**Product brief: dual-arm torso industrial robot**

**Who needs it and why**
- Assembly plants that run and repair their own lines want a robot for two-handed jobs now done by one standing worker.
- Downtime hurts them most, so their own fitters must be able to repair it on site.

**Targets**
- Payload: 10 kg an arm, hand included.
- Reach: at least 750 mm from shoulder to tool face.
- Speed: at least 2 m/s at the tool face, arm stretched.
- Turns at least 150° each way from the front to serve stations around it.
- Returns to a taught point within ±0.15 mm.
- An elbow can move clear of a fixture while its tool stays still.
- Body no taller than 1,500 mm; foot within a 550 mm square; at most 250 kg with hands.

**Use and environment**
- Indoor cells, several shifts a day, dry dust, no washing down.
- No cables or hoses outside the arms that could snag.
- Arms stay put when power fails, and positions are known when it returns.

**Must fit**
- Existing control cabinet: three-phase 200 V, 2.7 kVA. Its cables arrive through the floor under the robot.
- Steel cell base plate, tapped M16 to our pattern.
- Tools to ISO 9409-1-63-4-M6, centred on the 80 mm outside diameter.
- Bought three-finger electric hands: 24 V, twelve wires each, mounting bore 84 mm.
- Three 4 mm air lines in each arm for later tools, fed from Rc 3/8 ports.

**Repair**
- A joint's drive can be changed on site with hand tools.
- Left and right arms use the same spares.

**Volume and maker**
- 200 robots a year.
- The maker is a robot builder with a machine shop and a small bench assembly team. It has no hard tooling for parts larger than a hand.

# The design

## What the arm has to hold

The worst steady case is a straight, level arm with 10 kg in the fingers, about 150 mm beyond the tool face. The links are 360 mm from shoulder to elbow, 360 mm to the wrist and 155 mm to the tool face, so the reach is 875 mm.

I estimate the arm beyond the shoulder bend at 20.5 kg, centred 0.40 m out. That gives 20.5 × 9.81 × 0.40 = 80 N m, plus 10 × 9.81 × 1.025 = 101 N m for the load. The other joints follow in the same way.

| Joints | Load, N m | Gear rated / peak, N m | Motor power needed / fitted, W | Brake at joint, N m |
|---|---|---|---|---|
| Shoulder, 2 an arm | 181 | 178 / 459 | 767 / 800 | 545 |
| Elbow, 2 an arm | 90 | 87 / 217 | 381 / 400 | 266 |
| Wrist, 2 an arm | 33 | 40 / 107 | 165 / 200 | 121 |
| Tool roll, load 150 mm off axis | 15 | 22 / 65 | 150 / 200 | 61 |

Motor power assumes full joint speed and 70% gear efficiency. The ratios (160 at the waist, then 120, 100 and 50) bring every motor to about 3,400 to 3,500 rpm at its joint's top speed.

The waist is upright and carries no gravity torque. With both arms spread and the loads in the fingers it turns about 56 kg m², so its 484 N m peak gives about 9 rad/s².

## Choices that set the layout

| Question | Chosen | Alternative, and why it loses |
|---|---|---|
| Axes per arm | seven, plus one waist: fifteen | Six fix the elbow once the tool is placed. |
| Reducer | strain wave | One arcminute of play in a planetary head moves the tool 0.25 mm at 875 mm, nearly the whole 0.3 mm band at one joint. |
| Cable route | through hollow joints | Solid shafts push the harness outside. |
| Bend joint | two paddles face to face, one drive through both | A fork needs a second cheek and bearing, and closes off the face where the cables turn. |
| Links | sand castings | The upper arm from solid starts as 266 × 183 × 139 mm, 18 kg of aluminium, most of it chips. |

The shoulder bend is about 205 mm thick over its covers. Each arm alternates roll and bend joints. The left arm is the right arm's set of pieces turned half round, so these spares are common.

## One drive in three sizes

Fifteen joints use five large, four medium and six small drives. From the load side each has gear, motor, brake and encoder round one hollow shaft. The gear unit's crossed roller bearing carries the next link, so the shaft's two ball bearings carry only the rotor and wave generator.

A plastic tube, fixed to the gear's output, keeps the cables off the spinning shaft. In the large drive it narrows to 28 mm inside, and the thickest bundle, at the waist, is 23.1 mm. The medium tube narrows to 19.4 mm for 13.5 mm at most, the small one to 15.6 mm for 8.1 mm.

Twelve M5 screws clamp gear, frame and casting together on a 132 mm circle. By friction they hold 12 × 6 kN × 0.15 × 0.066 m = 713 N m, against a 484 N m peak. The wrist link has only eight M3 screws on 62 mm: 8 × 3.5 kN × 0.15 × 0.031 m = 130 N m against 107 N m. They must be class 12.9. The shoulder link's twelve M5, on 100 mm, hold 540 N m against 459 N m. Their heads press the A356 at about 180 MPa, the M3 heads at 240 MPa, at or above its yield: it needs a hard ring under them, which isn't in the model yet.

## Standing on the floor

If both loaded arms stop at peak torque while pointing straight up, each pushes sideways with about 459 / 15.5 × 18.5 = 548 N at shoulder height. The foot then sees 2 × (459 + 548 × 1.2) = 2.2 kN m. Eight M16 anchors inside the column share this, at about 1.7 kN for the worst one when it tips sideways. The waist gear's bearing sees 2 × (459 + 548 × 0.28) = 1.2 kN m, about twice what catalogues usually allow a size 32 unit (0.6 kN m): its maker must approve this brief load, or the waist needs a larger bearing.

The column is 240 mm across at the waist and flares to 382 × 434 mm at the foot. The anchors, floor cables and connector panel therefore fit inside, behind one low access plate.

## Materials and processes at 200 a year

| Pieces | Material | Process, and what it asks |
|---|---|---|
| Pedestal | cast iron | sand cast; 13 mm wall, thick deck fed by a riser and chills |
| Torso, twelve links | aluminium A356 | sand cast with cores; 2 mm stock on drive seats |
| Twelve arm covers | aluminium A356 | sand cast; 3.5 mm wall |
| Foot, connector panel | mild steel S235 | laser cut; foot then milled, panel bent |
| Torso cover, lamp cap | aluminium 5052-H32 | laser cut |
| Access plates, cable brackets | steel DC01 | laser cut |
| Drive frames, rear caps, hand adapters | aluminium 6061-T6 | turned, then drilled or milled |
| Hollow shafts | steel 42CrMo4 | turned, hardened, ground |
| Rotor yokes, tool flanges | steel C45 | turned |
| Guard tubes | PBT-GF30 | injection moulded; taper and rounded corners, hand-sized moulds |
| Encoder and battery boards | FR4 | etched, placed |

Motors, gear units, brakes, bearings, seals, code discs, sockets and hands are bought. Only the guard tubes need hard tooling, and the longest is about 97 mm. Whether the bench team can build 200 × 15 = 3,000 drives a year must be worked out from timed builds.

## Getting 42 contacts down each arm

Seven motors with earth and seven brakes need 7 × 6 = 42 contacts, one power socket per arm. Encoders and hand wiring have their own sockets. The harness rises through the waist, splits in the torso and is tied to a bracket in every link, so each joint twists a free length between two ties, and the tool roll one between the last tie and the hand's plug. The three air lines end in fittings in each forearm until a tool needs them. A battery board in the pedestal keeps the encoders' turn count.

## Building and repairing it

1. Build each drive on the bench. The front bearing and wave generator go on the bare shaft first.
2. Screw the panel to the foot, then the pedestal to the foot from below, on trestles.
3. Fit waist drive and torso, then build each arm outward.
4. Fit brackets, thread the harness, mount the hands and close the covers.

The torso's waist screws go in through its rear opening. In the links that carry a bend drive, a key passes through holes in the nose to the screws under the neck. Keyways on raised pads at the waist, the bends and the two roll joints within each arm are marks by which a fitter sets these joints to known angles. The first axis of each arm has no such pads, and the last has none on its tool flange; a way to set these two after a repair is still needed.

A drive takes its brake with it, so whatever it carries must be slung or propped before its screws are undone: up to about 30 kg at a shoulder, about 90 kg at the waist. The smooth torso gives a sling no hold, so two M12 threads in its flat top, 96 mm apart and 24 mm deep, take swivel eyes from the fitter's kit. Each eye is rated for all 222 kg, since the whole robot is hoisted by them too. Even alone, one thread would see only 2,180 N / (π × 12 × 24 / 2 mm²) = 5 MPa in shear, and its boss runs into the bulkhead that carries the arm. Pedestal and foot, about 130 kg, then hang from the waist screws: 1.3 kN against 72 kN of clamping.

For hoisting, the arms must hang straight down; stretched forward, they would tip the torso over. The eyes stand above the shoulder axis, so torso and arms come off nearly level, and I estimate that the whole robot hangs about 6° out of plumb.

## Check against the brief

| Target | Verdict |
|---|---|
| 10 kg an arm | To be tested. With the load in the fingers at full stretch, shoulder and elbow gears run 2 to 3% over rated torque, far below peak. At the tool face the shoulder's 166 N m is within it by 7%, on an estimated arm mass. Gear life must be worked out from the duty cycle; if it falls short, these joints need larger gears. |
| Reach 750 mm | Met: 875 mm |
| Speed 2 m/s | Met: 170°/s × 0.875 m = 2.6 m/s |
| Turn 150° each way | Met: 170° |
| Return within ±0.15 mm | To be tested |
| Elbow free to move | Met: seven axes an arm |
| Height, foot, mass | Met: 1,338 of 1,500 mm; 410 × 458 mm in a 550 mm square; 222 kg estimated, of 250 |
| No outside cables or hoses | Met: all run through the joints' bores |
| Holds without power, keeps position | Met: a brake at every arm and waist joint, about three times the steady load at shoulder and elbow; battery-backed encoders, for as long as the cell lasts, which isn't shown |
| 200 V, 2.7 kVA | To be tested. Motors total 6.8 kW, so they cannot all run flat out. Lifting both arms at full speed takes about 1.5 kW. The controller must cap the total, with losses, brakes and hands; no cap is set yet. |
| Tool, hand, floor and air interfaces | Met: four M6 on 63 mm, 80 and 84 mm centring, eight M16 holes, six Rc 3/8 ports; tools that centre in a 40 mm recess do not fit the 17 mm bore, and the air lines must be led on from the forearms when a tool needs them |
| Drive changed on site | Missed at the waist: hand keys suffice for the screws, but the waist drive comes out only after a hoist has lifted off torso and arms, about 90 kg. Question to the buyer: is a hoist acceptable for this one joint? Time to be tested |
| Common spares | Met for all pieces. Missed in the harness: the first joint's free motor lead is 145 mm on the left, 185 mm on the right, and brake and encoder leads differ too. One set of lengths must serve both |
| Dry dust, several shifts | To be tested: covers close metal to metal without gaskets, and the harness's twist life is unproven |

One more weak spot stays open. The harness runs through every joint, so changing a shoulder drive means drawing that arm's harness back first, and changing the waist drive both arms', before the torso is hoisted. The buyer must say whether that downtime will do; if not, the harness needs plugs in the torso. 
Travel is limited by software alone; without hard stops, a control fault could over-twist the cables, tear a live 200 V core or swing an arm into someone. I don't accept that: before release every joint needs a hard stop that halts it, loaded, from full speed. That need is missed: the model has no such stops. At the waist, both arms spread and loaded carry ½ × 56 × 2.27² = 144 J at 130°/s, with the rotor's share on top. A buffer 95 mm from the axis with 10 mm of give would take that at about 14 kN if its force were even; a rubber one, which stiffens as it is squeezed, would peak at about 29 kN. A motor still driving at its 484 N m peak adds 484 × 10 / 95 = 51 J, which makes these about 20 and 39 kN. Still to be worked out are a buffer and lug for each joint, the shock that gears and castings can stand, and a trailing stop for the three joints in each arm that turn 180° each way, since a fixed lug cannot allow a full turn.

design.py (build123d, millimetres) builds the pieces and their assembly, and ends with product, the parts list, where each made piece names the folder of its shop programs. Its other words: bodies: what moves as one, the first standing still; joins: how the copies of a body hold; joints: a tree, each at 0 in the pose drawn; couples: gears, screws, belts and cables; order: each copy with the way it comes from, and how far; show: about six seconds of the product at work; stands: false if it is held, hung or bolted down; mounted: what a wall, door or bench holds; yearly: how many are made in a year; spec: the ratings, loads, sizes and flows of such a product; drives: what moves each axis; tools: tool points with their payload; harnesses: wires and cables with their ends, holds and runs, cut to length; tolerances: datums, sizes and fits that matter, by piece. Part 1 of 3:

FILE: design.py
"""Dual-arm torso robot, 15 axes, 10 kg an arm, with two three-finger hands."""
import math
from collections import defaultdict
from functools import cache
from types import SimpleNamespace as Sizes

from build123d import *


# Skeleton
SHOULDER_HEIGHT = 1200
SHOULDER_FORWARD = 100
SHOULDER_OUT = 265
ARM_LINK = 360
WRIST_TO_FLANGE = 155
WAIST_HEIGHT = 895
POSE = {1: 2.5, 2: 67, 3: 5, 4: 36, 5: -5, 6: 10, 7: 0}
TRAVEL = {0: 170, 1: 180, 2: 110, 3: 170, 4: 135, 5: 180, 6: 110, 7: 180}  # each way; axis 0 is the waist; software limits keep them, and no stop lugs are drawn
SPEED = {0: 130, 1: 170, 2: 170, 3: 170, 4: 170, 5: 200, 6: 200, 7: 400}

# Fits and screws
LEAD_IN = 0.5
EDGE_BREAK = 0.4  # on cut edges that a hand meets
SLIP = 0.04  # off a turned pilot's diameter
SEAT_SLIP = 0.1  # off an actuator's diameter, in its milled seat
PRESS = 0.05  # on a ground shaft's diameter under a hub; at its least it carries ten times the motor's rated torque, or the brake's
BEARING_PRESS, BEARING_BOND = 0.012, 0.03  # a ball bearing's inner ring is pressed on, its outer ring set in retaining compound
BOND = 0.06  # glue line, on the diameter
RUBBER_PRESS = 0.3  # squeeze on a rubber seal or plug
SEAM = 1  # between two links
STOCK = 2  # on cast faces that are machined
PITCH = {2.5: 0.45, 3: 0.5, 4: 0.7, 5: 0.8, 6: 1, 10: 1.5, 12: 1.75}
CLEARANCE = {2.5: 2.7, 3: 3.4, 4: 4.5, 5: 5.5, 6: 6.6, 10: 11}
HEAD = {2.5: 4.5, 3: 5.5, 4: 7, 5: 8.5, 6: 10, 10: 16}
KEY = {2.5: 2, 3: 2.5, 4: 3, 5: 4, 6: 5, 10: 8}

# Hollow actuators in three sizes; z = 0 is the mounting face, +z the load side
ACTUATORS = {
    "large": Sizes(gear_size=32, gear_d=142, mount_pcd=132, out_pcd=100, out_d=110, wave_d=82, ring=29, gear=38, screw=5, flange_d=146, flange=8,
                   body_d=121, stator_d=107, magnet_d=74, stack=16, shaft_d=40, bore=34, bearing="6808", bearing_d=52, bearing_w=7, brake=18,
                   plate=9, plate_hole=66, plug_r=47.5, mount_screw=45, gear_screw=35, out_screw=16, cap_screw=35, watts=800, amps=4.4, mm2=0.5, quad_d=3.3, brake_nm=4.5),
    "medium": Sizes(gear_size=25, gear_d=110, mount_pcd=102, out_pcd=77, out_d=85, wave_d=62, ring=21, gear=30, screw=4, flange_d=122, flange=7,
                    body_d=93, stator_d=80, magnet_d=58, stack=12, shaft_d=30, bore=25, bearing="6806", bearing_d=42, bearing_w=7, brake=14,
                    plate=7, plate_hole=50, plug_r=34, mount_screw=35, gear_screw=25, out_screw=12, cap_screw=30, watts=400, amps=2.6, mm2=0.34, quad_d=2.8, brake_nm=2.2),
    "small": Sizes(gear_size=20, gear_d=90, mount_pcd=84, out_pcd=62, out_d=70, wave_d=50, ring=15, gear=22, screw=3, flange_d=98, flange=8,
                   body_d=76, stator_d=63, magnet_d=45, stack=9, shaft_d=25, bore=21, bearing="6705", bearing_d=32, bearing_w=4, brake=11,
                   plate=6, plate_hole=42, plug_r=26.5, mount_screw=30, gear_screw=20, out_screw=10, cap_screw=30, watts=200, amps=1.6, mm2=0.2, quad_d=2.4, brake_nm=1.2),
}
MOUNT_HOLES, OUTPUT_HOLES = 12, 16  # in a gear unit's outer ring and in its output
PILOT = 2  # depth of the registers
AIR_GAP = 0.4
END_TURNS = 3
SEAL_WIDTH, SEAL_HEEL = 4, 0.9
GUARD_WALL, GUARD_FILLET, RIB_FILLET = 1.5, 0.75, 0.4
STATOR_SCREW, STATOR_SCREW_ANGLE = (4, 6), 60
BOARD = 1.6
DOWEL_D, DOWEL_LENGTH, DOWEL_ANGLE = 3, 8, 90
GEAR_SCREW_ANGLES = (0, 180)
CAP_SCREW_ANGLES = (0, 120, 240)
BOARD_SCREW_ANGLES = (18, 120, 232)
BOARD_SECTOR = (6, 244)
MOTOR_PLUG_ANGLE, BRAKE_PLUG_ANGLE, ENCODER_PLUG_ANGLE = -40, -7, 52
FOREARM_CLOCK = 81  # its actuator is turned so that the fitter reaches the sockets from the side
for a in ACTUATORS.values():
    a.out = a.flange + a.gear  # output face
    a.web = (a.flange - 4, a.flange + PILOT)
    a.iron = (a.web[0] - 1 - END_TURNS - a.stack, a.web[0] - 1 - END_TURNS)
    a.frame_end = a.iron[0] - END_TURNS - 1 - PILOT
    a.brake_end = a.frame_end - a.brake
    a.board_seat = a.brake_end - 1.5
    a.rear = a.board_seat - 9
    a.guard_seat = a.out - 2
    a.wave = (a.guard_seat - SEAL_WIDTH - 1 - round(a.gear / 3), a.guard_seat - SEAL_WIDTH - 1)
    a.land = (a.flange - 5, a.wave[0] - 1.5 - a.bearing_w)  # between the two bearings
    a.seal_r = a.bearing_d / 2 - 1
    a.guard_r = (a.bore / 2 - 0.5 - round((a.out - a.rear) * 0.01, 1), a.bore / 2 - 0.5)  # at its tip and its root
    a.hub_r = a.bearing_d / 2 + 2.5
    a.yoke_r = a.magnet_d / 2 - 2
    a.cap_pcd = (a.body_d + a.stator_d) / 2
    a.post_r = a.stator_d / 2 - 5
LARGE, MEDIUM, SMALL = ACTUATORS.values()

# Links. The origin is the bend centre, +x runs to the roll joint, +z to the link's blue cover.
# head: radius of the round end; neck: half width; tail: end of the cover; rim, crown: its seat and top; face: underside of the head;
# under: underside of the neck; end: the roll seam; rows: (x, half width, lowest z) of the roll housing; room: (x, half width, half height) inside it.
# hub_screws: which holes of the output before it take a screw; access: depth of the key holes behind them; key_face: the flat bosses on which these start
WRIST_SCREWS = (0, 2, 5, 7, 8, 10, 13, 15)
WALL = 5
SEAT_DEPTH = 14
KEY_LAND = 1.5  # flat round a key hole
BARREL_SEAT = 85  # mounting faces of the axis 1 actuators, from the centre plane
TOOL_FLANGE = 11
LINKS = {
    "shoulder link": Sizes(carries_bend=True, bend=LARGE, roll=LARGE, head=85, neck=58, tail=122, rim=70, crown=102, face=-41, seat=0, under=4, end=166, hub=SHOULDER_OUT - BARREL_SEAT - LARGE.out,
                           side=[(81, -41), (81, 2), (85, 10)], flare=136, collar=[(108, 158), (112, 160), (112, 165), (111, 166)], flat=82,
                           rows=[(70, 50, -8), (88, 52, -10), (93.5, 54, -22), (95.5, 58, -56), (102, 66, -74), (114, 76, -84), (128, 88, -92), (145, 99, -100), (161, 105, -105)],
                           room=[(101, 54, 54), (123, 57, 57)], bridge=82, screws=(-55, 25, 110), screw=4, blunt=3, marks=(90, -90), roll_mark=None,
                           hub_screws=(0, 1, 2, 3, 6, 7, 8, 9, 12, 13, 14, 15), access=39, key_face=None),
    "upper arm": Sizes(carries_bend=False, bend=LARGE, roll=MEDIUM, head=90, neck=58, tail=144, rim=71, crown=103, face=16, hub=LARGE.out, under=24, end=176,
                       side=[(88, 16), (90, 18)], flare=166, collar=[(66, 163), (68, 166), (68, 175), (67, 176)], flat=None,
                       rows=[(84, 40, 22.5), (91, 46, 20), (93, 48, 0), (94, 52, -50), (98, 60, -60), (110, 66, -66), (170, 66.5, -66.5)],
                       room=[(99, 48, 48), (103, 56, 56), (112, 61, 61), (162, 61, 61)], bridge=68, screws=(-72, -8, 75, 132), screw=4, blunt=2.3, marks=(82, -82), roll_mark=150,
                       hub_screws=range(OUTPUT_HOLES)),
    "elbow link": Sizes(carries_bend=True, bend=MEDIUM, roll=MEDIUM, head=70, neck=47, tail=138, rim=44, crown=78, face=-8, seat=-8, under=1, end=183, hub=184 - MEDIUM.out,
                        side=[(68, -8), (70, -6)], flare=152, collar=[(63, 168), (67, 172), (67, 182), (66, 183)], flat=None,
                        rows=[(72, 18, -0.5), (80, 17, -1), (83, 16, -12), (86, 18, -28), (94, 25, -38), (106, 36, -44), (118, 46, -46.5), (133, 47.5, -47.5), (139, 55, -55), (143, 62, -62), (152, 64, -64), (174, 64, -64)],
                        room=[(94, 15, 26), (108, 31, 38), (122, 42.3, 42.3), (138, 42.8, 42.8)], bridge=72, screws=(-57, -4, 55, 126), screw=4, blunt=3.2, marks=(98, -98), roll_mark=160,
                        hub_screws=(0, 1, 2, 3, 5, 7, 8, 10, 12, 13, 14, 15), access=50, key_face=121),
    "forearm": Sizes(carries_bend=False, bend=MEDIUM, roll=SMALL, head=68, neck=46, tail=135, rim=55, crown=85, face=16, hub=8 + MEDIUM.out, under=19, end=194,
                     side=[(66, 16), (69, 18), (70, 21), (69.5, 26), (67.5, 31), (67.5, 35), (68, 39)], flare=162, collar=[(52, 176), (54, 179), (54, 193), (53, 194)], flat=None,
                     rows=[(72, 18, 17.5), (80, 17, 17), (83, 16, 0), (85, 17, -32), (92, 22, -44), (104, 31, -47), (125, 44, -50), (150, 51, -52), (181, 53, -53)],
                     room=[(96, 14, 30), (108, 26, 40), (128, 39, 44), (150, 45, 46), (180, 47, 47)], bridge=60, screws=(-50, 20, 123), screw=4, blunt=2.3, marks=(98, -98), roll_mark=160,
                     hub_screws=range(OUTPUT_HOLES)),
    "wrist link": Sizes(carries_bend=True, bend=SMALL, roll=SMALL, head=52, neck=36, tail=124, rim=48, crown=75, face=3, seat=3, under=7, end=157, hub=166 - SMALL.out,
                        side=[(51, 3), (52, 4)], flare=143, collar=[(51, 144), (54, 147), (54, 156), (53, 157)], flat=None,
                        rows=[(52, 16, 5.5), (57, 16, 5), (60, 16, -6), (66, 19, -19), (84, 28, -30), (104, 39, -39), (122, 41, -41), (128, 46, -46), (132, 51, -51), (139, 52.5, -52.5), (149, 52.5, -52.5)],
                        room=[(70, 13, 14), (86, 23, 25), (106, 34.5, 34.5), (128, 36, 36)], bridge=62, screws=(-28, 26, 112), screw=3, blunt=2.3, marks=(90, -90), roll_mark=139,
                        hub_screws=WRIST_SCREWS, access=47, key_face=107),
    "wrist end": Sizes(carries_bend=False, bend=SMALL, roll=SMALL, head=52, neck=38, tail=80, rim=43, crown=71, face=6, hub=SMALL.out - 3, under=9, end=WRIST_TO_FLANGE - TOOL_FLANGE - SMALL.out,
                       side=[(51, 6), (53, 8), (53, 16), (51.5, 20), (51.5, 24), (52, 28)], flare=98, collar=[(50, 100), (52, 103), (52, 113), (51, 114)], flat=None,
                       rows=[(50, 25, 7.5), (53.5, 26, 7), (55, 28, -5), (56, 33, -35), (59, 41, -45), (67, 49, -50), (80, 51, -51), (105, 51.5, -51.5)],
                       room=[(61, 29, 33), (64, 38, 41), (72, 45, 45), (100, 46, 46)], bridge=42, screws=(-28, 69), screw=3, blunt=3.2, marks=(90, -90), roll_mark=88,
                       hub_screws=WRIST_SCREWS),
}
SKIRT_SLOPE, SKIRT_HEIGHT, SKIRT_R = 7, 28, 83.5  # the upper arm's skirt over the shoulder link
COVER_WALL, COVER_SEAT, COVER_INSET, COVER_CORNER = 3.5, 5, 6.5, 10
BRIDGE_SPAN, BRIDGE_WIDTH, BRIDGE_SHEET, LUG_DEPTH = 48, 10, 3, 8
TOOL_D, TOOL_BORE, TOOL_PCD = 80, 17, 63

# Torso; rows are (z, half width, front y, rear y, fullness of the rear half)
BARREL_R, BARREL_CROWN, BARREL_HALF, BARREL_MOUTH = 124, 3.5, 122, 115
TORSO_TOP = 1338
TORSO_WALL = 7
NECK = [(WAIST_HEIGHT + SEAM, 120, 120, -120, 2), (965, 120, 120, -120, 2), (1000, 120, 127, -120, 2), (1040, 120, 149, -102, 3.2), (1080, 119, 174, -83, 5),
        (1120, 117, 189, -65, 6.5), (1160, 113, 186, -47, 7), (1195, 104, 170, -30, 6), (1212, 88, 150, -8, 4)]
MOUND = [(1270, 116, 97), (1300, 108, 72), (1320, 93, 52), (1333, 78, 40), (TORSO_TOP, 70, 34)]
BACK_CENTRE, BACK_SLOPE, BACK_SIZE, BACK_CORNERS = (0, -68, 1120), 24, (196, 146), (30, 52)
PLUG_X, PLUG_D, PLUG_SEAT_D = 37, 24, 30
LAMP_D, LAMP_DEPTH, LAMP_HOLE, LAMP_PCD = 52, 4, 26, 38
LIFT_X, LIFT_THREAD, LIFT_BOSS = 48, (12, 24), (28, 36)  # for the hoist's swivel eyes: place, thread and depth, width and depth of the boss
SHEET = 3

# Pedestal and foot
FOOT, FOOT_Y, FOOT_HALF, FOOT_EDGE = 25, -59, (205, 229), 12
COLUMN = [(FOOT, 191, 158, -276, 2), (120, 180, 150, -250, 2), (200, 168, 145, -224, 2), (300, 153, 138, -192, 2), (400, 140, 132, -164, 2), (500, 131, 126, -142, 2),
          (600, 125, 122, -128, 2), (700, 122, 120, -121, 2), (800, 120, 120, -120, 2), (WAIST_HEIGHT, 120, 120, -120, 2)]
COLUMN_WALL, COLUMN_FLANGE, COLUMN_DECK, COLUMN_MOUTH = 13, 26, 24, (140, 168)
WINDOW_WALL = 12.5  # behind the two access plates
FOOT_COUNTERBORE, ANCHOR_HOLE = (18, 11), 18
RECESS_Y, RECESS_HALF, RECESS_Z, RECESS_DRAFT = -125, 87, (81, 396), 5
LOW_PLATE = Sizes(y=RECESS_Y - 2, z=240, size=(152, 294), window=(120, 250))
HIGH_PLATE = Sizes(y=-94, z=785, size=(136, 146), window=(100, 104))
NOTCH_HEIGHT = HIGH_PLATE.size[1] + 4
FOOT_SCREWS = [(side * x, y) for side in (1, -1) for x, y in ((60, 116), (146, 16), (146, -134), (60, -232))]
ANCHORS = [(side * x, y) for side in (1, -1) for x, y in ((66, -88), (112, -88), (118, -38), (106, 12))]  # M16 cap screws into the cell's base plate, reached by the low window
FLOOR_ENTRY = (0, -70, 90)  # the cabinet's cables come up through the foot


# ---------------------------------------------------------------- shared features
def polar(radius, angle, z=0):
    return (radius * math.cos(math.radians(angle)), radius * math.sin(math.radians(angle)), z)


def bolt_ring(pcd, z=0, angles=(), count=8):
    return [polar(pcd / 2, angle, z) for angle in angles or [(k + 0.5) * 360 / count for k in range(count)]]


def mount_ring(a, z=0):
    return bolt_ring(a.mount_pcd, z, count=MOUNT_HOLES)


def output_ring(a, used=range(OUTPUT_HOLES), z=0):
    return [bolt_ring(a.out_pcd, z, count=OUTPUT_HOLES)[k] for k in used]


def turned(profile, on=Plane.XY, mode=Mode.ADD):
    """Revolves (radius, height) points about the normal of a plane; a third number rounds that corner."""
    with BuildSketch(Plane(on.origin, on.x_dir, -on.y_dir)) as half:
        with BuildLine():
            Polyline(*[p[:2] for p in profile], close=True)
        make_face()
        for r, z, corner in (p for p in profile if len(p) == 3):
            fillet(half.vertices().sort_by_distance((r, z))[0], corner)
    revolve(half.sketch, Axis(on.origin, on.z_dir), mode=mode)


def ring(inner_r, outer_r, z0, z1):
    return [(inner_r, z0), (outer_r, z0), (outer_r, z1), (inner_r, z1)]


def drill(points, d, depth, on=Plane.XY):
    """Holes that go down from points on a plane."""
    with Locations(*[on.location * Pos(p) for p in points]):
        Cylinder(d / 2, depth, align=(Align.CENTER, Align.CENTER, Align.MAX), mode=Mode.SUBTRACT)


def tap(points, d, depth, on=Plane.XY):
    """Blind threads, drilled three pitches deeper."""
    with BuildPart() as hole:
        core = (d - PITCH[d]) / 2
        turned([(0, 0), (d / 2, 0), (d / 2, -depth), (core, -depth), (core, -depth - 3 * PITCH[d]), (0, -depth - 3 * PITCH[d])])
    with Locations(*[on.location * Pos(p) for p in points]):
        add(hole.part, mode=Mode.SUBTRACT)


def countersink(points, d, depth, on=Plane.XY):
    with Locations(*[on.location * Pos(p) for p in points]):
        Cone(0, 1.12 * d, 1.12 * d, align=(Align.CENTER, Align.CENTER, Align.MAX), mode=Mode.SUBTRACT)
    drill(points, CLEARANCE[d], depth, on)


def face_on(part, plane):
    """The largest flat face that lies in a plane."""
    return part.faces().filter_by(plane).filter_by(lambda face: plane.contains(face.center(), 0.01)).sort_by(SortBy.AREA)[-1]


def threads(*groups):
    """The product's list of threads for groups of (points, diameter, depth, plane)."""
    return [{"male": False, "d": d, "pitch": PITCH[d], "from": tuple(on.from_local_coords(p)), "to": tuple(on.from_local_coords(p) - on.z_dir * depth)}
            for points, d, depth, on in groups for p in points]


def from_below(z):
    """A plane at height z that looks down."""
    return Plane((0, 0, z), (1, 0, 0), (0, 0, -1))


def flipped(points):
    """The same points, as a plane that looks down has them."""
    return [(p[0], -p[1]) for p in points]


def hoop(poles):
    """A smooth closed section inside its control points."""
    return Face(Wire([Edge.make_bspline(poles, range(len(poles) + 1), 3, periodic=True)]))


def even(rows, count):
    """Rows at even steps, on curves that pass through the given ones and never overshoot them."""
    steps = [math.hypot(b[0] - a[0], max(abs(v - u) for u, v in zip(a[1:], b[1:]))) for a, b in zip(rows, rows[1:])]
    rates = [[(v - u) / h for u, v in zip(a, b)] for a, b, h in zip(rows, rows[1:], steps)]
    slopes = [rates[0], *([2 * p * q / (p + q) if p * q > 0 else 0 for p, q in zip(a, b)] for a, b in zip(rates, rates[1:])), rates[-1]]
    out = []
    for i in range(count):
        s, k = i * sum(steps) / (count - 1), 0
        while k < len(steps) - 1 and s > steps[k]:
            s, k = s - steps[k], k + 1
        t, h = s / steps[k], steps[k]
        out.append([(1 + 2 * t) * (1 - t) ** 2 * a + t * (1 - t) ** 2 * h * p + t * t * (3 - 2 * t) * b + t * t * (t - 1) * h * q
                    for a, b, p, q in zip(rows[k], rows[k + 1], slopes[k], slopes[k + 1])])
    return out


# ---------------------------------------------------------------- arm links and their covers
def waist_arc(link):
    """The hollow arc between head and neck: head radius, arc radius, and x of the arc's centre."""
    head, arc = link.head - 0.6, 0.8 * link.head
    return head, arc, math.sqrt((head + arc) ** 2 - (link.neck + arc) ** 2)


def half_width(link, x, inset=0):
    """Half the width of the pear outline at x."""
    head, arc, centre = waist_arc(link)
    if x >= centre:
        return link.neck - inset
    if x > centre * (head - inset) / (head + arc):
        return link.neck + arc - math.sqrt((arc + inset) ** 2 - (centre - x) ** 2)
    return math.sqrt((head - inset) ** 2 - x ** 2)


def pear(link, inset=0, z=0):
    """The outline of a cover and of the paddle under it."""
    head, arc, centre = waist_arc(link)
    touch, neck, tail = centre * (head - inset) / (head + arc), link.neck - inset, link.tail - inset
    with BuildSketch(Plane.XY.offset(z)) as outline:
        with BuildLine():
            ThreePointArc((touch, half_width(link, touch, inset)), (inset - head, 0), (touch, -half_width(link, touch, inset)))
            for side in (1, -1):
                TangentArc((centre, side * neck), (touch, side * half_width(link, touch, inset)), tangent=(-1, 0))
            FilletPolyline((centre, neck), (tail, neck), (tail, -neck), (centre, -neck), radius=COVER_CORNER - inset)
        make_face()
    return outline.sketch


def rim_screws(link):
    """x, y and outward angle of each cover screw."""
    slope = lambda x: math.degrees(math.atan(half_width(link, x + 0.5, COVER_INSET) - half_width(link, x - 0.5, COVER_INSET)))
    return [(x, side * half_width(link, x, COVER_INSET), side * (90 + slope(x))) for x in link.screws for side in (1, -1)]


def seat_plane(link):
    """The face that the link's own actuator is screwed to."""
    up, aside, _ = polar(1, FOREARM_CLOCK if link is LINKS["forearm"] else 0)
    return from_below(link.seat) if link.carries_bend else Plane((link.end, 0, 0), (0, -aside, up), (1, 0, 0))


def hub_plane(link):
    """The face that lies on the output of the actuator before it."""
    return Plane((link.hub, 0, 0), (0, 0, 1), (-1, 0, 0)) if link.carries_bend else Plane.XY.offset(link.hub)


def carried(link):
    return link.bend if link.carries_bend else link.roll


def driver(link):
    return link.roll if link.carries_bend else link.bend


def link_section(link, x, width, low, blend):
    """One section of a link: the paddle's neck standing on the roll housing, going over into a circle behind the cover."""
    neck = half_width(link, x)
    mid = link.under * min(max((low + 30) / (link.under + 30), 0), 1)
    housing = lambda z: width * math.sqrt(max(1 - ((z - mid) / max(width, 2.4 * link.under)) ** 2, 0))
    side = [(width * math.sin(t), mid + (low - mid) * math.cos(t)) for t in (math.radians(11 * k) for k in range(9))]
    side += [(housing(link.under), link.under), (max(neck - 6, housing(link.under + 1)), link.under + 1), (max(neck, housing(link.under + 2)), link.under + 2)]
    side += [(max(neck, housing(z)), z) for z in (link.under + 8 + (link.rim - link.under - 5.5) * k / 6 for k in range(7))]
    side += [(side[-1][0] - 1, link.rim + 3), (0, link.rim + 5)]
    angles = [*(11 * k for k in range(9)), *(88 + 7 * k for k in range(1, 11)), 169, 180]
    share = blend * blend * (3 - 2 * blend)
    side = [(y + (width * math.sin(math.radians(t)) - y) * share, z + (-width * math.cos(math.radians(t)) - z) * share) for (y, z), t in zip(side, angles)]
    if link.flat:
        side = [(y, math.copysign(min(abs(z), link.flat - 0.04 * y), z)) for y, z in side]
    return hoop([(x, y, z) for y, z in side[::-1]] + [(x, -y, z) for y, z in side[1:-1]])


@cache
def link_skin(name):
    """A link's outer body, before its cover's seat is cut."""
    link = LINKS[name]
    head, arc, centre = waist_arc(link)
    rows = even([(centre * head / (head + arc) - 3, *link.rows[0][1:]), *link.rows], 120)
    blend = lambda x: min(max((x - link.tail) / (link.flare - link.tail), 0), 1)
    rows = even([(*row, 25 * blend(row[0])) for row in rows], 36)
    with BuildPart() as skin:
        turned([(0, link.face), *link.side, (link.head, link.rim + 8), (0, link.rim + 21)])
        if name == "upper arm":
            with Locations(Pos(0, 0, SKIRT_HEIGHT) * Rot(0, SKIRT_SLOPE, 0) * Pos(0, 0, 1200)):
                Cylinder(1200, 4 * link.head, rotation=(90, 90, 0), mode=Mode.INTERSECT)
        loft([link_section(link, x, width, low, share / 25) for x, width, low, share in rows])
        turned([(0, link.collar[0][1] - 4), *link.collar, (0, link.end)], Plane((0, 0, 0), (0, 0, -1), (1, 0, 0)))
    return skin.part


def zero_marks(link):
    """The plane on top of each zero-mark pad, and its length."""
    low = {LINKS["shoulder link"].head: 14, LINKS["upper arm"].head: 32}.get(link.head, link.face + 6)
    marks = [(Plane(polar(link.head + 1.5, angle, (low + link.rim - 3) / 2), (0, 0, 1), polar(1, angle)), min(link.rim - 5 - low, 38)) for angle in link.marks]
    if link.roll_mark:
        marks += [(Plane((link.roll_mark, side * (link.rows[-1][1] + 2), 0), (1, 0, 0), (0, side, 0)), 22) for side in (1, -1)]
    return marks


def mark_pads(marks):
    with BuildPart() as pads:
        for plane, length in marks:
            with BuildSketch(plane.offset(-5)) as root:
                RectangleRounded(length + 3, 14, 4.5)
            extrude(amount=5, taper=20)
            extrude(root.sketch, -6)
            with BuildSketch(plane):
                SlotOverall(length - 7, 4)
            extrude(amount=-1.2, taper=20, mode=Mode.SUBTRACT)
    add(pads.part)


def gear_pocket(a, radius=None):
    """The cast room round a gear unit, behind the plane of its output face."""
    radius = radius or a.gear_d / 2 + 2.5
    return [(0, -PILOT), (radius - 3, -PILOT), (radius, -PILOT - 3), (radius, -a.out - 6), (0, -a.out - 6)]


def bridge_holes(link):
    return [(link.bridge, side * BRIDGE_SPAN / 2, link.rim) for side in (1, -1)]


@cache
def link_room(name):
    """The cored inside of a link, with its screw bosses, key-hole bosses and bracket lugs left standing"""
    link = LINKS[name]
    floor = link.seat + SEAT_DEPTH if link.carries_bend else link.hub + link.bend.plate + STOCK
    with BuildPart() as room:
        extrude(pear(link, WALL, link.under + WALL + 2), link.rim + 5 - (link.under + WALL + 2), dir=(0, 0, 1))
        turned(ring(0, link.head - 2 if link.carries_bend else link.head + 0.5, link.face - 1, floor), mode=Mode.SUBTRACT)
        with BuildPart() as housing:
            for x, width, height in link.room:
                with BuildSketch(Plane.YZ.offset(x)):
                    Ellipse(width, height)
            loft(ruled=True)
            split(bisect_by=Plane.XY.offset(link.rim - (2.3 if name == "elbow link" else 3.5)), keep=Keep.BOTTOM)
        with BuildSketch(Plane.XY.offset(link.rim + 6)):
            for x, y, angle in rim_screws(link):
                with Locations(Pos(x, y) * Rot(0, 0, angle) * Pos(3, 0)):
                    SlotCenterToCenter(6, 2 * link.screw + 3)
        extrude(amount=-21, mode=Mode.SUBTRACT)
        with BuildSketch(Plane.XY.offset(link.rim + 6)):
            with Locations(*[(x, 2 * y) for x, y, z in bridge_holes(link)]):
                SlotCenterToCenter(BRIDGE_SPAN, BRIDGE_WIDTH, rotation=90)
        extrude(amount=-6 - LUG_DEPTH, mode=Mode.SUBTRACT)
        if link.carries_bend and link.key_face:
            with BuildSketch(hub_plane(link).offset(link.hub - link.key_face)):
                for x, y, _ in (p for p in access_holes(link) if p[0] < 0):
                    with Locations(Pos(x, y) * Rot(0, 0, math.degrees(math.atan2(y, x))) * Pos(3, 0)):
                        SlotCenterToCenter(6, CLEARANCE[link.roll.screw] + 2 * KEY_LAND)
            extrude(amount=link.key_face - link.room[0][0] - 1, mode=Mode.SUBTRACT)
        turned(gear_pocket(driver(link), SKIRT_R if name == "upper arm" else None), hub_plane(link))
        if name == "shoulder link":
            turned(ring(0, LARGE.flange_d / 2 + 2.5, link.face - 5, link.seat - STOCK))
    return room.part


def seat_threads(a, plane):
    return mount_ring(a), a.screw, a.mount_screw - a.ring - a.flange + 2, plane


AIR_STOPS = [(88, y, 24) for y in (-10, 0, 10)]  # blind ports in the forearm, where the spare air lines are parked


def link_threads(link):
    return [seat_threads(carried(link), seat_plane(link)),
            ([(x, y, link.rim) for x, y, _ in rim_screws(link)], link.screw, 9, Plane.XY),
            (bridge_holes(link), 3, 6, Plane.XY),
            *([(AIR_STOPS, 5, 5, Plane.XY)] if link is LINKS["forearm"] else [])]


def bore_seat(a, plane, depth=SEAT_DEPTH + 3):
    """The machined seat of an actuator: face, register bore with lead-in, and dowel hole."""
    r = a.body_d / 2
    turned([(0, STOCK + 1), (a.flange_d / 2 + 1, STOCK + 1), (a.flange_d / 2 + 1, 0), (r + LEAD_IN, 0), (r, -LEAD_IN), (r, -depth), (0, -depth)], plane, Mode.SUBTRACT)
    drill([polar(a.mount_pcd / 2, DOWEL_ANGLE)], DOWEL_D, DOWEL_LENGTH / 2 + 0.5, plane)


def back_face_r(a):
    return a.out_pcd / 2 + HEAD[a.screw] / 2 + 0.4


def bore_hub(a, plane, used=range(OUTPUT_HOLES)):
    """The machined plate on an output: register, centre hole, back face for the screw heads, bolt ring and dowel hole."""
    r, hole = a.out_d / 2, a.plate_hole / 2
    turned([(0, -PILOT - 1), (r + LEAD_IN + 1, -PILOT - 1), (r, LEAD_IN - PILOT), (r, 0), (hole, 0), (hole, a.plate), (back_face_r(a), a.plate), (back_face_r(a), a.plate + 4), (0, a.plate + 4)], plane, Mode.SUBTRACT)
    drill(output_ring(a, used, a.plate), CLEARANCE[a.screw], a.plate, plane)
    drill([polar(a.out_pcd / 2, DOWEL_ANGLE, a.plate)], DOWEL_D, a.plate, plane)


def access_holes(link):
    """The output screws at and under the neck's floor, which a key reaches through open holes in the nose; the hub's own holes guide their drill"""
    return [p for p in output_ring(link.roll, link.hub_screws) if p[0] < link.under + WALL + 4]


def access_plane(link):
    return hub_plane(link).offset(link.roll.plate).reverse()


def seat_end(link):
    """Where the flat for the cover ends."""
    return link.tail + 1 if link.rows[-1][1] > link.rim else link.end + 1


def make_link(name):
    link = LINKS[name]
    with BuildPart() as casting:
        add(link_skin(name))
        mark_pads(zero_marks(link))
        with Locations((seat_end(link), 0, link.rim)):
            Box(300, 300, 40, align=(Align.MAX, Align.CENTER, Align.MIN), mode=Mode.SUBTRACT)
        add(link_room(name), mode=Mode.SUBTRACT)
        bore_seat(carried(link), seat_plane(link))
        bore_hub(driver(link), hub_plane(link), link.hub_screws)
        if name == "elbow link":
            turned(ring(0, MEDIUM.flange_d / 2 + SEAM, -MEDIUM.out, SEAM - MEDIUM.gear), hub_plane(link), Mode.SUBTRACT)
        if name == "forearm":
            drill([(x, y, z + 6) for x, y, z in AIR_STOPS], 9.5, 6)
        for group in link_threads(link):
            tap(*group)
        if link.carries_bend:
            key_hole = CLEARANCE[link.roll.screw]
            drill(access_holes(link), key_hole, link.access, access_plane(link))
            with Locations(*[access_plane(link).offset(-link.access).location * Pos(p) for p in access_holes(link)]):
                Cone(0, key_hole / 2, 0.3 * key_hole, align=(Align.CENTER, Align.CENTER, Align.MAX), mode=Mode.SUBTRACT)
    return casting.part


def dome(link, inset=0, base=0):
    """The crowned body of a cover, or with an inset the room under it."""
    edge = pear(link, inset).wire()
    start = edge.param_at_point((inset + 0.6 - link.head, 0, 0))
    rim = [edge.position_at((start + k / 60) % 1) for k in range(60)]
    height, sections = link.crown - link.rim - inset - base, []
    for angle in (0, 10, 23, 36, 49, 61, 71, 79, 86):
        rise = math.sin(math.radians(angle))
        across, along = ((1 - rise ** n) ** (1 / n) * (1 - 0.02 * rise) for n in (2.2, 2.2 + (link.blunt - 2.2) * (1 - rise ** 3)))
        sections.append(hoop([(p.X * (across + (along - across) * max(p.X, 0) / link.tail), p.Y * across, base + height * rise) for p in rim]))
    return sections


def screw_pockets(link, z, width):
    with BuildSketch(Plane.XY.offset(z)) as slots:
        for x, y, angle in rim_screws(link):
            with Locations(Pos(x, y) * Rot(0, 0, angle) * Pos(5, 0)):
                SlotCenterToCenter(10, width)
    return slots.sketch


def cover_skin(link):
    with BuildPart() as skin:
        loft(dome(link, 0, -2.5))
    return skin.part


def cover_room(link):
    """The hollow of a cover, with a boss left behind each screw"""
    with BuildPart() as room:
        loft(dome(link, COVER_WALL, -3))
        extrude(screw_pockets(link, -4, 2 * link.screw + 11), 34, taper=2, mode=Mode.SUBTRACT)
    return room.part


def make_cover(name):
    link = LINKS[name]
    with BuildPart() as cover:
        add(cover_skin(link))
        split(bisect_by=Plane.XY)
        add(cover_room(link), mode=Mode.SUBTRACT)
        extrude(screw_pockets(link, COVER_SEAT, 2 * link.screw + 2), 30, mode=Mode.SUBTRACT)
        drill([(x, y, COVER_SEAT) for x, y, _ in rim_screws(link)], CLEARANCE[link.screw], COVER_SEAT)
    return cover.part


def make_cable_bracket():
    """A strip across the cable way, with two slots for the tie"""
    with BuildPart() as bracket:
        with BuildSketch():
            SlotCenterToCenter(BRIDGE_SPAN, BRIDGE_WIDTH)
            RectangleRounded(24, 15, 2)
            with GridLocations(11, 0, 2, 1):
                RectangleRounded(6, 9, 1, mode=Mode.SUBTRACT)
            with GridLocations(BRIDGE_SPAN, 0, 2, 1):
                Circle(CLEARANCE[3] / 2, mode=Mode.SUBTRACT)
        extrude(amount=BRIDGE_SHEET)
    return bracket.part


# ---------------------------------------------------------------- torso
BARREL = Plane((0, SHOULDER_FORWARD, SHOULDER_HEIGHT), (0, 0, -1), (1, 0, 0))
BARREL_SEATS = [Plane((side * BARREL_SEAT, SHOULDER_FORWARD, SHOULDER_HEIGHT), (0, -1, 0), (side, 0, 0)) for side in (1, -1)]
WAIST_SEAT = Plane((0, 0, WAIST_HEIGHT), (0, -1, 0), (0, 0, 1))
WAIST_HUB = WAIST_SEAT.offset(LARGE.out)
BACK = Plane(BACK_CENTRE, (1, 0, 0), (0, -math.cos(math.radians(BACK_SLOPE)), math.sin(math.radians(BACK_SLOPE))))
BACK_SCREWS = [(side * x, y) for side in (1, -1) for x, y in ((66, 65), (90, 0), (44, -65))]
BACK_LUGS = BACK.offset(-30)
TOP = Plane((0, SHOULDER_FORWARD, TORSO_TOP))
LAMP_SEAT = TOP.offset(-LAMP_DEPTH)
LAMP_SCREWS = bolt_ring(LAMP_PCD, angles=(0, 180))
LIFT_EYES = [(side * LIFT_X, 0) for side in (1, -1)]
PLUG_SEATS = [Plane((x, SHOULDER_FORWARD + way * (BARREL_R - 3), SHOULDER_HEIGHT + 6), (1, 0, 0), (0, way, 0)) for way in (1, -1) for x in (PLUG_X, -PLUG_X)]
TORSO_THREADS = [*(seat_threads(LARGE, seat) for seat in BARREL_SEATS), (BACK_SCREWS, 4, 9, BACK),
                 ([(side * BRIDGE_SPAN / 2, 0) for side in (1, -1)], 3, 6, BACK_LUGS), (LAMP_SCREWS, 4, 9, LAMP_SEAT), (LIFT_EYES, *LIFT_THREAD, TOP)]


def trunk_sections(rows, count, inset=0):
    """Level sections of column or neck."""
    sections = []
    for z, half, front, rear, full in even(rows, count):
        poles = []
        for k in range(48):
            across, along = math.sin(k * math.tau / 48), math.cos(k * math.tau / 48)
            reach = 1.003 / (abs(across) ** full + abs(along) ** full) ** (1 / full) if along < 0 else 1.003
            poles.append(((half - inset) * across * reach, (front + rear) / 2 + ((front - rear) / 2 - inset) * along * reach, z))
        sections.append(hoop(poles[-1:] + poles[:-1]))
    return sections


def back_outline(on, inset=0):
    with BuildSketch(on) as outline:
        Rectangle(BACK_SIZE[0] - 2 * inset, BACK_SIZE[1] - 2 * inset)
        fillet(outline.vertices().group_by(Axis.Y)[-1], BACK_CORNERS[0] - inset)
        fillet(outline.vertices().group_by(Axis.Y)[0], BACK_CORNERS[1] - inset)
    return outline.sketch


def mound_sections(rows, inset=0):
    return [hoop([((half - inset) * math.sin(t), SHOULDER_FORWARD + (deep - inset) * math.cos(t), z - inset) for t in (k * math.tau / 32 for k in range(32))]) for z, half, deep in rows]


@cache
def torso_skin(stock=0):
    with BuildPart() as skin:
        with BuildSketch(Plane(BARREL.origin, BARREL.x_dir, -BARREL.y_dir)):
            with BuildLine():
                half = BARREL_HALF + stock
                crown = [(BARREL_R - drop, x, 0) for drop, x in ((0.1, 5), (0.8, half / 2), (BARREL_CROWN, half))]
                add(Edge.make_bspline([(r, -x, 0) for r, x, _ in crown[::-1]] + [(BARREL_R, 0, 0)] + crown, [0, 0, 0, 0, 0.46, 0.5, 0.54, 1, 1, 1, 1], 3))
                Polyline((BARREL_R - BARREL_CROWN, half), (0, half), (0, -half), (BARREL_R - BARREL_CROWN, -half))
            make_face()
        revolve(axis=Axis(BARREL.origin, BARREL.z_dir))
        loft(trunk_sections([(NECK[0][0] - stock, *NECK[0][1:]), *NECK[1:]], 24, -stock / 10))
        loft(mound_sections(MOUND))
        loft([back_outline(BACK.offset(-36), -11), back_outline(BACK.offset(stock), -1)])
    return skin.part


@cache
def torso_room():
    """The cored inside: neck, barrel between its two bulkheads, both mouths, the skirt and the rear opening"""
    bulkhead, inner = BARREL_SEAT - SEAT_DEPTH, BARREL_R - TORSO_WALL - 1
    with BuildPart() as room:
        loft(trunk_sections([(WAIST_HUB.origin.Z + LARGE.plate + STOCK, *NECK[0][1:]), *NECK[1:-1]], 18, TORSO_WALL + 1))
        extrude(back_outline(BACK.offset(4), 16), -52)
        for seat in BARREL_SEATS:
            turned(ring(0, BARREL_R - 3, -SEAT_DEPTH, 60), seat, Mode.SUBTRACT)
        turned([(0, -bulkhead), (inner - 4, -bulkhead), (inner, 4 - bulkhead), (inner, bulkhead - 4), (inner - 4, bulkhead), (0, bulkhead)], BARREL)
        loft(mound_sections([(1280, 68, 78), (1306, 67, 57), (TORSO_TOP - 10, 62, 36)]))
        turned(ring(0, LAMP_D / 2 + 1, -13, 0), LAMP_SEAT, Mode.SUBTRACT)
        with BuildSketch(TOP):  # the bosses of the lifting eyes run out into the bulkheads
            with Locations(*[(side * (LIFT_X + 15), 0) for side in (1, -1)]):
                SlotCenterToCenter(30, LIFT_BOSS[0])
        extrude(amount=-LIFT_BOSS[1], mode=Mode.SUBTRACT)
        with BuildSketch(BACK_LUGS.offset(1)):
            with Locations((BRIDGE_SPAN / 2 + 45, 0), (-BRIDGE_SPAN / 2 - 45, 0)):
                SlotCenterToCenter(90, BRIDGE_WIDTH + 2)
        extrude(amount=-LUG_DEPTH - 3, mode=Mode.SUBTRACT)
        for seat in BARREL_SEATS:
            turned([(0, STOCK), (BARREL_MOUTH - 5, STOCK), (BARREL_MOUTH - 1, STOCK + 4), (BARREL_MOUTH, 50), (0, 50)], seat)
        turned(gear_pocket(LARGE, NECK[0][1] - TORSO_WALL), WAIST_HUB)
    return room.part


WAIST_MARK = (Plane((0, -122, 926), (0, 0, 1), (0, -1, 0)), 54)


def make_torso():
    with BuildPart() as torso:
        add(torso_skin())
        mark_pads([WAIST_MARK])
        add(torso_room(), mode=Mode.SUBTRACT)
        for side in (1, -1):
            chamfer(face_on(torso, BARREL.offset(side * BARREL_HALF)).edges(), EDGE_BREAK)
        for plane in (BACK, WAIST_SEAT.offset(SEAM)):
            chamfer(face_on(torso, plane).outer_wire().edges(), EDGE_BREAK)
        bore_hub(LARGE, WAIST_HUB)
        for seat in BARREL_SEATS:
            bore_seat(LARGE, seat)
        with BuildSketch(BACK_LUGS):
            SlotCenterToCenter(BRIDGE_SPAN, 16)
        extrude(amount=2, mode=Mode.SUBTRACT)
        turned([(0, LAMP_DEPTH + 1), (LAMP_D / 2 + EDGE_BREAK + 1, LAMP_DEPTH + 1), (LAMP_D / 2, LAMP_DEPTH - EDGE_BREAK), (LAMP_D / 2, 0),
                (LAMP_HOLE / 2, 0), (LAMP_HOLE / 2, -16), (0, -16)], LAMP_SEAT, Mode.SUBTRACT)
        for seat in PLUG_SEATS:
            turned([(0, 25), (PLUG_SEAT_D / 2, 25), (PLUG_SEAT_D / 2, 0), (PLUG_D / 2 - 2, 0), (PLUG_D / 2 - 2, -10), (0, -10)], seat, Mode.SUBTRACT)
        for group in TORSO_THREADS:
            tap(*group)
    return torso.part


def make_torso_cover():
    with BuildPart() as cover:
        extrude(back_outline(Plane.XY), SHEET)
        countersink(BACK_SCREWS, 4, SHEET, Plane.XY.offset(SHEET))
    return cover.part


def make_lamp_cap():
    """Closes the seat of the optional signal lamp."""
    with BuildPart() as cap:
        turned(ring(0, LAMP_D / 2 - 0.5, 0, SHEET))
        countersink(LAMP_SCREWS, 4, SHEET, Plane.XY.offset(SHEET))
    return cap.part


def make_hole_plug():
    ribs = PLUG_D / 2 - 2 + RUBBER_PRESS
    with BuildPart() as plug:
        turned([(0, 1.5), (PLUG_D / 2 - 1, 1.5), (PLUG_D / 2, 0), (ribs, 0), (ribs, -6), (PLUG_D / 2 - 3.5, -7), (PLUG_D / 2 - 3.5, 0), (0, 0)])
    return plug.part


# ---------------------------------------------------------------- pedestal and foot
def plate_plane(plate):
    return Plane((0, plate.y, plate.z), (1, 0, 0), (0, -1, 0))


def plate_screws(plate):
    rows = (1, 0, -1) if plate is LOW_PLATE else (1, -1)
    return [(side * (plate.size[0] / 2 - 8), row * (plate.size[1] / 2 - 16)) for side in (1, -1) for row in rows]


PEDESTAL_THREADS = [seat_threads(LARGE, WAIST_SEAT), (flipped(FOOT_SCREWS), 10, 19, from_below(FOOT)), *((plate_screws(p), 4, 9, plate_plane(p)) for p in (LOW_PLATE, HIGH_PLATE))]
COLUMN_MARK = (Plane((0, -122, 878), (0, 0, 1), (0, -1, 0)), 28)
NOTCH_LEDGES = [Plane.XY.offset(HIGH_PLATE.z + side * NOTCH_HEIGHT / 2) for side in (1, -1)]


def recess(grow=0):
    """The low rear recess, or grown by a wall the housing round it."""
    with BuildPart() as pocket:
        with BuildSketch(Plane((0, LOW_PLATE.y + WINDOW_WALL if grow else RECESS_Y, sum(RECESS_Z) / 2), (1, 0, 0), (0, -1, 0))):
            RectangleRounded(2 * (RECESS_HALF + grow), RECESS_Z[1] - RECESS_Z[0] + 2 * grow, 6 + grow)
        with BuildSketch(Plane((0, RECESS_Y - 170, sum(RECESS_Z) / 2), (1, 0, 0), (0, -1, 0))):
            flare = grow + 170 * math.tan(math.radians(RECESS_DRAFT))
            RectangleRounded(2 * (RECESS_HALF + flare), RECESS_Z[1] - RECESS_Z[0] + 2 * flare, 6 + grow)
        loft()
        if not grow:
            with BuildSketch(plate_plane(LOW_PLATE).offset(2)):
                RectangleRounded(*LOW_PLATE.size, 6)
            extrude(amount=-6, mode=Mode.SUBTRACT)
    return pocket.part


@cache
def pedestal_skin():
    """The column, with its machining stock at both ends."""
    with BuildPart() as skin:
        loft(trunk_sections([(COLUMN[0][0] - 3, *COLUMN[0][1:]), *COLUMN[1:-1], (COLUMN[-1][0] + 3, *COLUMN[-1][1:])], 22))
    return skin.part


@cache
def pedestal_room():
    """The cored inside with the recess, both windows and the opening in the bottom flange"""
    with BuildPart() as room:
        loft(trunk_sections(COLUMN, 22, COLUMN_WALL))
        split(bisect_by=Plane.XY.offset(FOOT + COLUMN_FLANGE))
        split(bisect_by=Plane.XY.offset(WAIST_HEIGHT - COLUMN_DECK), keep=Keep.BOTTOM)
        with BuildSketch(Plane((0, FOOT_Y, FOOT - 5))):
            Ellipse(*COLUMN_MOUTH)
        extrude(amount=COLUMN_FLANGE + 6)
        add(recess(COLUMN_WALL), mode=Mode.SUBTRACT)
        with BuildSketch(plate_plane(HIGH_PLATE).offset(-WINDOW_WALL)):
            Rectangle(220, NOTCH_HEIGHT + 2 * COLUMN_WALL)
        extrude(amount=50, mode=Mode.SUBTRACT)
        add(recess())
        with BuildSketch(plate_plane(HIGH_PLATE).offset(2)):
            Rectangle(170, HIGH_PLATE.size[1])
        extrude(amount=40)
        for plate in (LOW_PLATE, HIGH_PLATE):
            with BuildSketch(plate_plane(plate).offset(4)):
                RectangleRounded(*plate.window, 12)
            extrude(amount=-26)
    return room.part


def make_pedestal():
    with BuildPart() as pedestal:
        add(pedestal_skin())
        mark_pads([COLUMN_MARK])
        add(pedestal_room(), mode=Mode.SUBTRACT)
        split(bisect_by=Plane.XY.offset(FOOT))
        split(bisect_by=Plane.XY.offset(WAIST_HEIGHT), keep=Keep.BOTTOM)
        with BuildSketch(plate_plane(LOW_PLATE)):
            RectangleRounded(LOW_PLATE.size[0] + 2, LOW_PLATE.size[1] + 2, 6)
        extrude(amount=3, mode=Mode.SUBTRACT)
        with BuildSketch(plate_plane(HIGH_PLATE)):
            Rectangle(200, NOTCH_HEIGHT)
        extrude(amount=40, mode=Mode.SUBTRACT)
        chamfer([face_on(pedestal, ledge).edges().sort_by(Axis.Y)[0] for ledge in NOTCH_LEDGES], EDGE_BREAK)
        chamfer(face_on(pedestal, WAIST_SEAT).outer_wire().edges(), EDGE_BREAK)
        bore_seat(LARGE, WAIST_SEAT, COLUMN_DECK + 3)
        for group in PEDESTAL_THREADS:
            tap(*group)
    return pedestal.part


def make_access_plate(plate):
    with BuildPart() as cover:
        with BuildSketch():
            RectangleRounded(*plate.size, 6)
        extrude(amount=SHEET)
        countersink(plate_screws(plate), 4, SHEET, Plane.XY.offset(SHEET))
    return cover.part


def foot_outline(grow=0):
    """A four-arc oval."""
    (half, long), end_r = FOOT_HALF, 185
    side_r = (half ** 2 + (long - end_r) ** 2 - end_r ** 2) / (2 * (half - end_r))
    x, y, _ = Vector(0, long - end_r) + Vector(side_r - half, long - end_r).normalized() * (end_r + grow)
    with BuildSketch(Plane((0, FOOT_Y, 0))) as outline:
        with BuildLine():
            for s in (1, -1):
                ThreePointArc((s * x, s * y), (0, s * (long + grow)), (-s * x, s * y))
                ThreePointArc((s * x, -s * y), (s * (half + grow), 0), (s * x, s * y))
        make_face()
    return outline.sketch


PANEL_FEET = [(-60, 22), (0, 22), (60, 22)]
FOOT_THREADS = [(PANEL_FEET, 6, 12, Plane.XY.offset(FOOT))]


def make_foot():
    with BuildPart() as foot:
        extrude(foot_outline(), FOOT, dir=(0, 0, 1))
        fillet(foot.edges().group_by(Axis.Z)[-1], FOOT_EDGE)
        drill([FLOOR_ENTRY[:2]], FLOOR_ENTRY[2], FOOT, Plane.XY.offset(FOOT))
        drill(ANCHORS, ANCHOR_HOLE, FOOT, Plane.XY.offset(FOOT))
        drill(FOOT_SCREWS, CLEARANCE[10], FOOT, Plane.XY.offset(FOOT))
        drill(flipped(FOOT_SCREWS), *FOOT_COUNTERBORE, from_below(0))
        tap(*FOOT_THREADS[0])
    return foot.part


# The connector panel stands on the foot behind the low plate; drawn flat, its front face up
PANEL = Plane((0, -10, FOOT), (1, 0, 0), (0, -1, 0))
PANEL_SHEET = 5  # a plug's 150 N bend it by 80 MPa
EARTH_AT, EARTH_STUD, EARTH_LUG = (70, 136), 5, 0.8
PANEL_FRONT = Plane.XY.offset(PANEL_SHEET)
PANEL_WIDTH, PANEL_HEIGHT, PANEL_LEG, PANEL_TONGUE, PANEL_TIE = 160, 350, 45, (20, 110), 440
SOCKETS = {
    "Power socket": Sizes(hole=(42, 42), span=54, at=[(34, 225), (-34, 225)]),
    "Signal socket": Sizes(hole=(42, 20), span=54, at=[(34, 160), (-34, 160), (34, 112), (-34, 112)]),
    "User socket": Sizes(hole=(16, 16), span=26, at=[(34, 275), (-34, 275)]),
}
AIR_INLETS, AIR_THREAD = [(25 * (2.5 - k), 66) for k in range(6)], 14
AIR_PORT = 16.662  # Rc 3/8
BATTERY_BOARD, BATTERY_CORNER, BATTERY_AT, BATTERY_STANDOFF = (84, 44), 2, (0, 324), 12
BATTERY_HOLES = [(side * (BATTERY_BOARD[0] / 2 - 5), row * (BATTERY_BOARD[1] / 2 - 5)) for side in (1, -1) for row in (1, -1)]
CELL_Y, CELL_HOLES = -10, (23.2, -6)
STANDOFFS = [(BATTERY_AT[0] + x, BATTERY_AT[1] + y) for x, y in BATTERY_HOLES]
SOCKET_SCREWS = [(x + side * s.span / 2, y) for s in SOCKETS.values() for x, y in s.at for side in (1, -1)]
PANEL_THREADS = [(SOCKET_SCREWS, 3, PANEL_SHEET, PANEL_FRONT)]


def make_connector_panel():
    with BuildPart() as panel:
        with BuildSketch(Plane.YZ) as section:
            Polygon((0, -PANEL_LEG), (PANEL_SHEET, -PANEL_LEG), (PANEL_SHEET, 0), (PANEL_HEIGHT, 0), (PANEL_HEIGHT, PANEL_SHEET), (0, PANEL_SHEET), align=None)
            fillet(section.vertices().sort_by_distance((PANEL_SHEET, 0))[0], PANEL_SHEET)
            fillet(section.vertices().sort_by_distance((0, PANEL_SHEET))[0], 2 * PANEL_SHEET)
        extrude(amount=PANEL_WIDTH / 2, both=True)
        with BuildSketch(Plane((0, PANEL_HEIGHT, 0))):
            Rectangle(*PANEL_TONGUE, align=(Align.CENTER, Align.MIN))
        extrude(amount=PANEL_SHEET)
        with BuildSketch():
            for socket in SOCKETS.values():
                with Locations(*socket.at):
                    RectangleRounded(*socket.hole, 4)
        extrude(amount=PANEL_SHEET, mode=Mode.SUBTRACT)
        drill(*PANEL_THREADS[0])
        drill(AIR_INLETS, AIR_THREAD + 0.5, PANEL_SHEET, PANEL_FRONT)
        drill([EARTH_AT], EARTH_STUD, PANEL_SHEET, PANEL_FRONT)
        drill(STANDOFFS, 4.2, PANEL_SHEET, PANEL_FRONT)
        drill([(x, y - PANEL.origin.Y) for x, y in PANEL_FEET], CLEARANCE[6], PANEL_SHEET, Plane((0, PANEL_SHEET, 0), (1, 0, 0), (0, 1, 0)))
    return panel.part


def make_socket(socket):
    (width, height) = socket.hole
    with BuildPart() as shell:
        with BuildSketch():
            RectangleRounded(socket.span + 8, height + 6, 4)
        extrude(amount=2)
        with BuildSketch(Plane.XY.offset(-16)):
            RectangleRounded(width - 1, height - 1, 4)
        extrude(amount=34)
        with BuildSketch(Plane.XY.offset(18)):
            RectangleRounded(width - 5, height - 5, 2)
        extrude(amount=-13, mode=Mode.SUBTRACT)
        drill(bolt_ring(socket.span, 2, (0, 180)), CLEARANCE[3], 2)
    return shell.part


def make_air_inlet():
    """Bulkhead union: Rc 3/8 in front, a push-in socket for 4 mm hose behind."""
    with BuildPart() as union:
        with BuildSketch():
            RegularPolygon(10.5, 6, major_radius=False, rotation=30)
        extrude(amount=15)
        turned(ring(0, AIR_THREAD / 2, -12, 0))
        turned(ring(0, 5, -19, -12))
        turned([(0, 15), (AIR_PORT / 2, 15), (AIR_PORT / 2, 4), (1.25, 2), (1.25, -7), (2, -7), (2, -19), (0, -19)], mode=Mode.SUBTRACT)
    return union.part


def make_air_fitting():
    with BuildPart() as fitting:
        turned([(1.25, -3.5), (2.5, -3.5), (2.5, 0), (4, 0), (4, 12), (3, 12), (3, 14), (2, 14), (2, 2), (1.25, 2)])
    return fitting.part


def make_lock_nut():
    with BuildPart() as nut:
        with BuildSketch():
            RegularPolygon(8.5, 6, major_radius=False, rotation=30)
            Circle(AIR_THREAD / 2, mode=Mode.SUBTRACT)
        extrude(amount=4)
    return nut.part


def make_battery_board():
    with BuildPart() as board:
        with BuildSketch():
            RectangleRounded(*BATTERY_BOARD, BATTERY_CORNER)
        extrude(amount=BOARD)
        drill(BATTERY_HOLES, 3.2, BOARD, Plane.XY.offset(BOARD))
        drill([(side * CELL_HOLES[0], CELL_Y + side * CELL_HOLES[1]) for side in (1, -1)], 2.65, BOARD, Plane.XY.offset(BOARD))
    return board.part


# ---------------------------------------------------------------- actuators
def closed(profile):
    """The section of a turned piece from its outside and inside contours, both with z rising."""
    return profile.outside + profile.inside[::-1]


def make_ring(inner_d, outer_d, z0, z1):
    with BuildPart() as piece:
        turned(ring(inner_d / 2, outer_d / 2, z0, z1))
    return piece.part


def frame_profile(a):
    body, pilot, flange, stator, seat = (a.body_d - SEAT_SLIP) / 2, (a.body_d - SLIP) / 2, a.flange_d / 2, a.stator_d / 2, (a.bearing_d + BEARING_BOND) / 2
    back, front, c = a.land[0] - a.bearing_w, a.land[1] + a.bearing_w, LEAD_IN
    return Sizes(
        outside=[(body - c, a.frame_end), (body, a.frame_end + c), (body, 0), (flange - c, 0), (flange, c), (flange, a.flange - c), (flange - c, a.flange),
                 (pilot, a.flange), (pilot, a.web[1] - c), (pilot - c, a.web[1]), (a.hub_r, a.web[1]), (a.hub_r, front)],
        inside=[(stator + c, a.frame_end), (stator, a.frame_end + c), (stator, a.iron[1]), (stator - 1, a.iron[1]), (stator - 1, a.web[0]), (a.hub_r, a.web[0]), (a.hub_r, back),
                (seat + c, back), (seat, back + c), (seat, a.land[0]), (a.seal_r, a.land[0]), (a.seal_r, a.land[1]), (seat, a.land[1]), (seat, front - c), (seat + c, front)])


def stator_screw_plane(a, radius):
    return Plane(polar(radius, STATOR_SCREW_ANGLE, sum(a.iron) / 2), (0, 0, 1), polar(1, STATOR_SCREW_ANGLE))


def frame_threads(a):
    return [(flipped(bolt_ring(a.cap_pcd, angles=CAP_SCREW_ANGLES)), 3, a.cap_screw - (a.frame_end - a.rear) + 1, from_below(a.frame_end)),
            (bolt_ring(a.mount_pcd, angles=GEAR_SCREW_ANGLES), a.screw, a.flange, Plane.XY.offset(a.flange)),
            ([(0, 0)], STATOR_SCREW[0], (a.body_d - a.stator_d) / 2 + 0.1, stator_screw_plane(a, a.body_d / 2))]


def make_frame(a):
    with BuildPart() as frame:
        turned(closed(frame_profile(a)))
        drill(mount_ring(a, a.flange), CLEARANCE[a.screw], a.flange)
        drill([polar(a.mount_pcd / 2, DOWEL_ANGLE, a.flange)], DOWEL_D + 0.2, a.flange)
        blind, through, radial = frame_threads(a)
        tap(*blind)
        drill(*through)
        drill(*radial)
    return frame.part


def shaft_seats(a):
    """Diameters under rotor yoke, brake disc and code disc."""
    return a.shaft_d - 0.5, a.shaft_d - 1, a.shaft_d - 1.5

def shaft_profile(a):
    """Hardened and ground; the nose ahead of the wave generator carries the front seal's lip."""
    yoke, brake, disc = ((d + fit) / 2 for d, fit in zip(shaft_seats(a), (PRESS, PRESS, -BOND)))
    journal, plug, nose, collar = *((a.shaft_d + fit) / 2 for fit in (BEARING_PRESS, PRESS, 0)), a.shaft_d / 2 + 1.2
    rear, back, front, end = a.rear + 2.5, a.land[0] - a.bearing_w - 0.8, a.land[1] + a.bearing_w, a.guard_seat - 1
    return Sizes(
        outside=[(disc - 0.3, rear), (disc, rear + 0.3), (disc, a.board_seat), (brake, a.board_seat), (brake, a.iron[0] - END_TURNS - 2), (yoke, a.iron[0] - END_TURNS - 1), (yoke, back), (journal, back + 0.5),
                 (journal, front), (collar, front), (collar, a.wave[0]), (plug, a.wave[0]), (plug, a.wave[1]), (nose, a.wave[1] + LEAD_IN), (nose, end - 1), (nose - LEAD_IN, end)],
        inside=[(a.bore / 2, rear), (a.bore / 2, end)])


def yoke_profile(a):
    seat, sleeve, floor, rear = shaft_seats(a)[0] / 2, a.yoke_r - BOND / 2, a.land[0] - a.bearing_w - 1, a.iron[0] - END_TURNS
    return Sizes(outside=[(sleeve + 1.5, rear), (sleeve + 1.5, a.iron[0]), (sleeve, a.iron[0]), (sleeve, a.iron[1] - 0.3), (sleeve - 0.3, a.iron[1])],
                 inside=[(seat, rear), (seat, floor - 0.3), (seat + 0.3, floor), (a.hub_r + 0.5, floor), (a.hub_r + 0.5, a.iron[1])])


def make_turned(profile):
    with BuildPart() as piece:
        turned(closed(profile))
    return piece.part


def plug_place(a, angle, z=0):
    return Pos(polar(a.plug_r, angle, z)) * Rot(0, 0, angle)


def plug_windows(a):
    """Angle, radial and tangential size of the motor, brake and encoder sockets."""
    return [(MOTOR_PLUG_ANGLE, *((9.5, 18) if a is LARGE else (7.5, 15))), (BRAKE_PLUG_ANGLE, 6, 8), (ENCODER_PLUG_ANGLE, 7.5, 13)]


def socket_post(a, window, z0, z1, grow=0, mode=Mode.ADD):
    angle, radial, across = window
    with BuildSketch(Plane(plug_place(a, angle, z0))) as post:
        RectangleRounded(radial + 2 * grow, across + 2 * grow, 2 + grow)
    extrude(post.sketch, z1 - z0, mode=mode)


def make_stator(a):
    """Lamination stack, potted end turns, and the leads' post that runs back through the brake to its socket."""
    inner, outer = a.magnet_d / 2 + AIR_GAP, (a.stator_d - BOND) / 2
    with BuildPart() as stator:
        turned(ring(inner, outer, *a.iron))
        turned(ring(inner + 0.8, outer - 1.5, a.iron[0] - END_TURNS, a.iron[1] + END_TURNS))
        with BuildSketch(Plane.XY.offset(a.iron[0])):
            with PolarLocations(inner, 12):
                Rectangle(1.2, 2)
        extrude(amount=a.stack, mode=Mode.SUBTRACT)
        socket_post(a, plug_windows(a)[0], a.rear, a.iron[0] - END_TURNS - 0.5)
        with Locations(plug_place(a, MOTOR_PLUG_ANGLE, a.iron[0] - END_TURNS) * Pos(1.5, 0)):
            Box(3, 8, 2)
    return stator.part
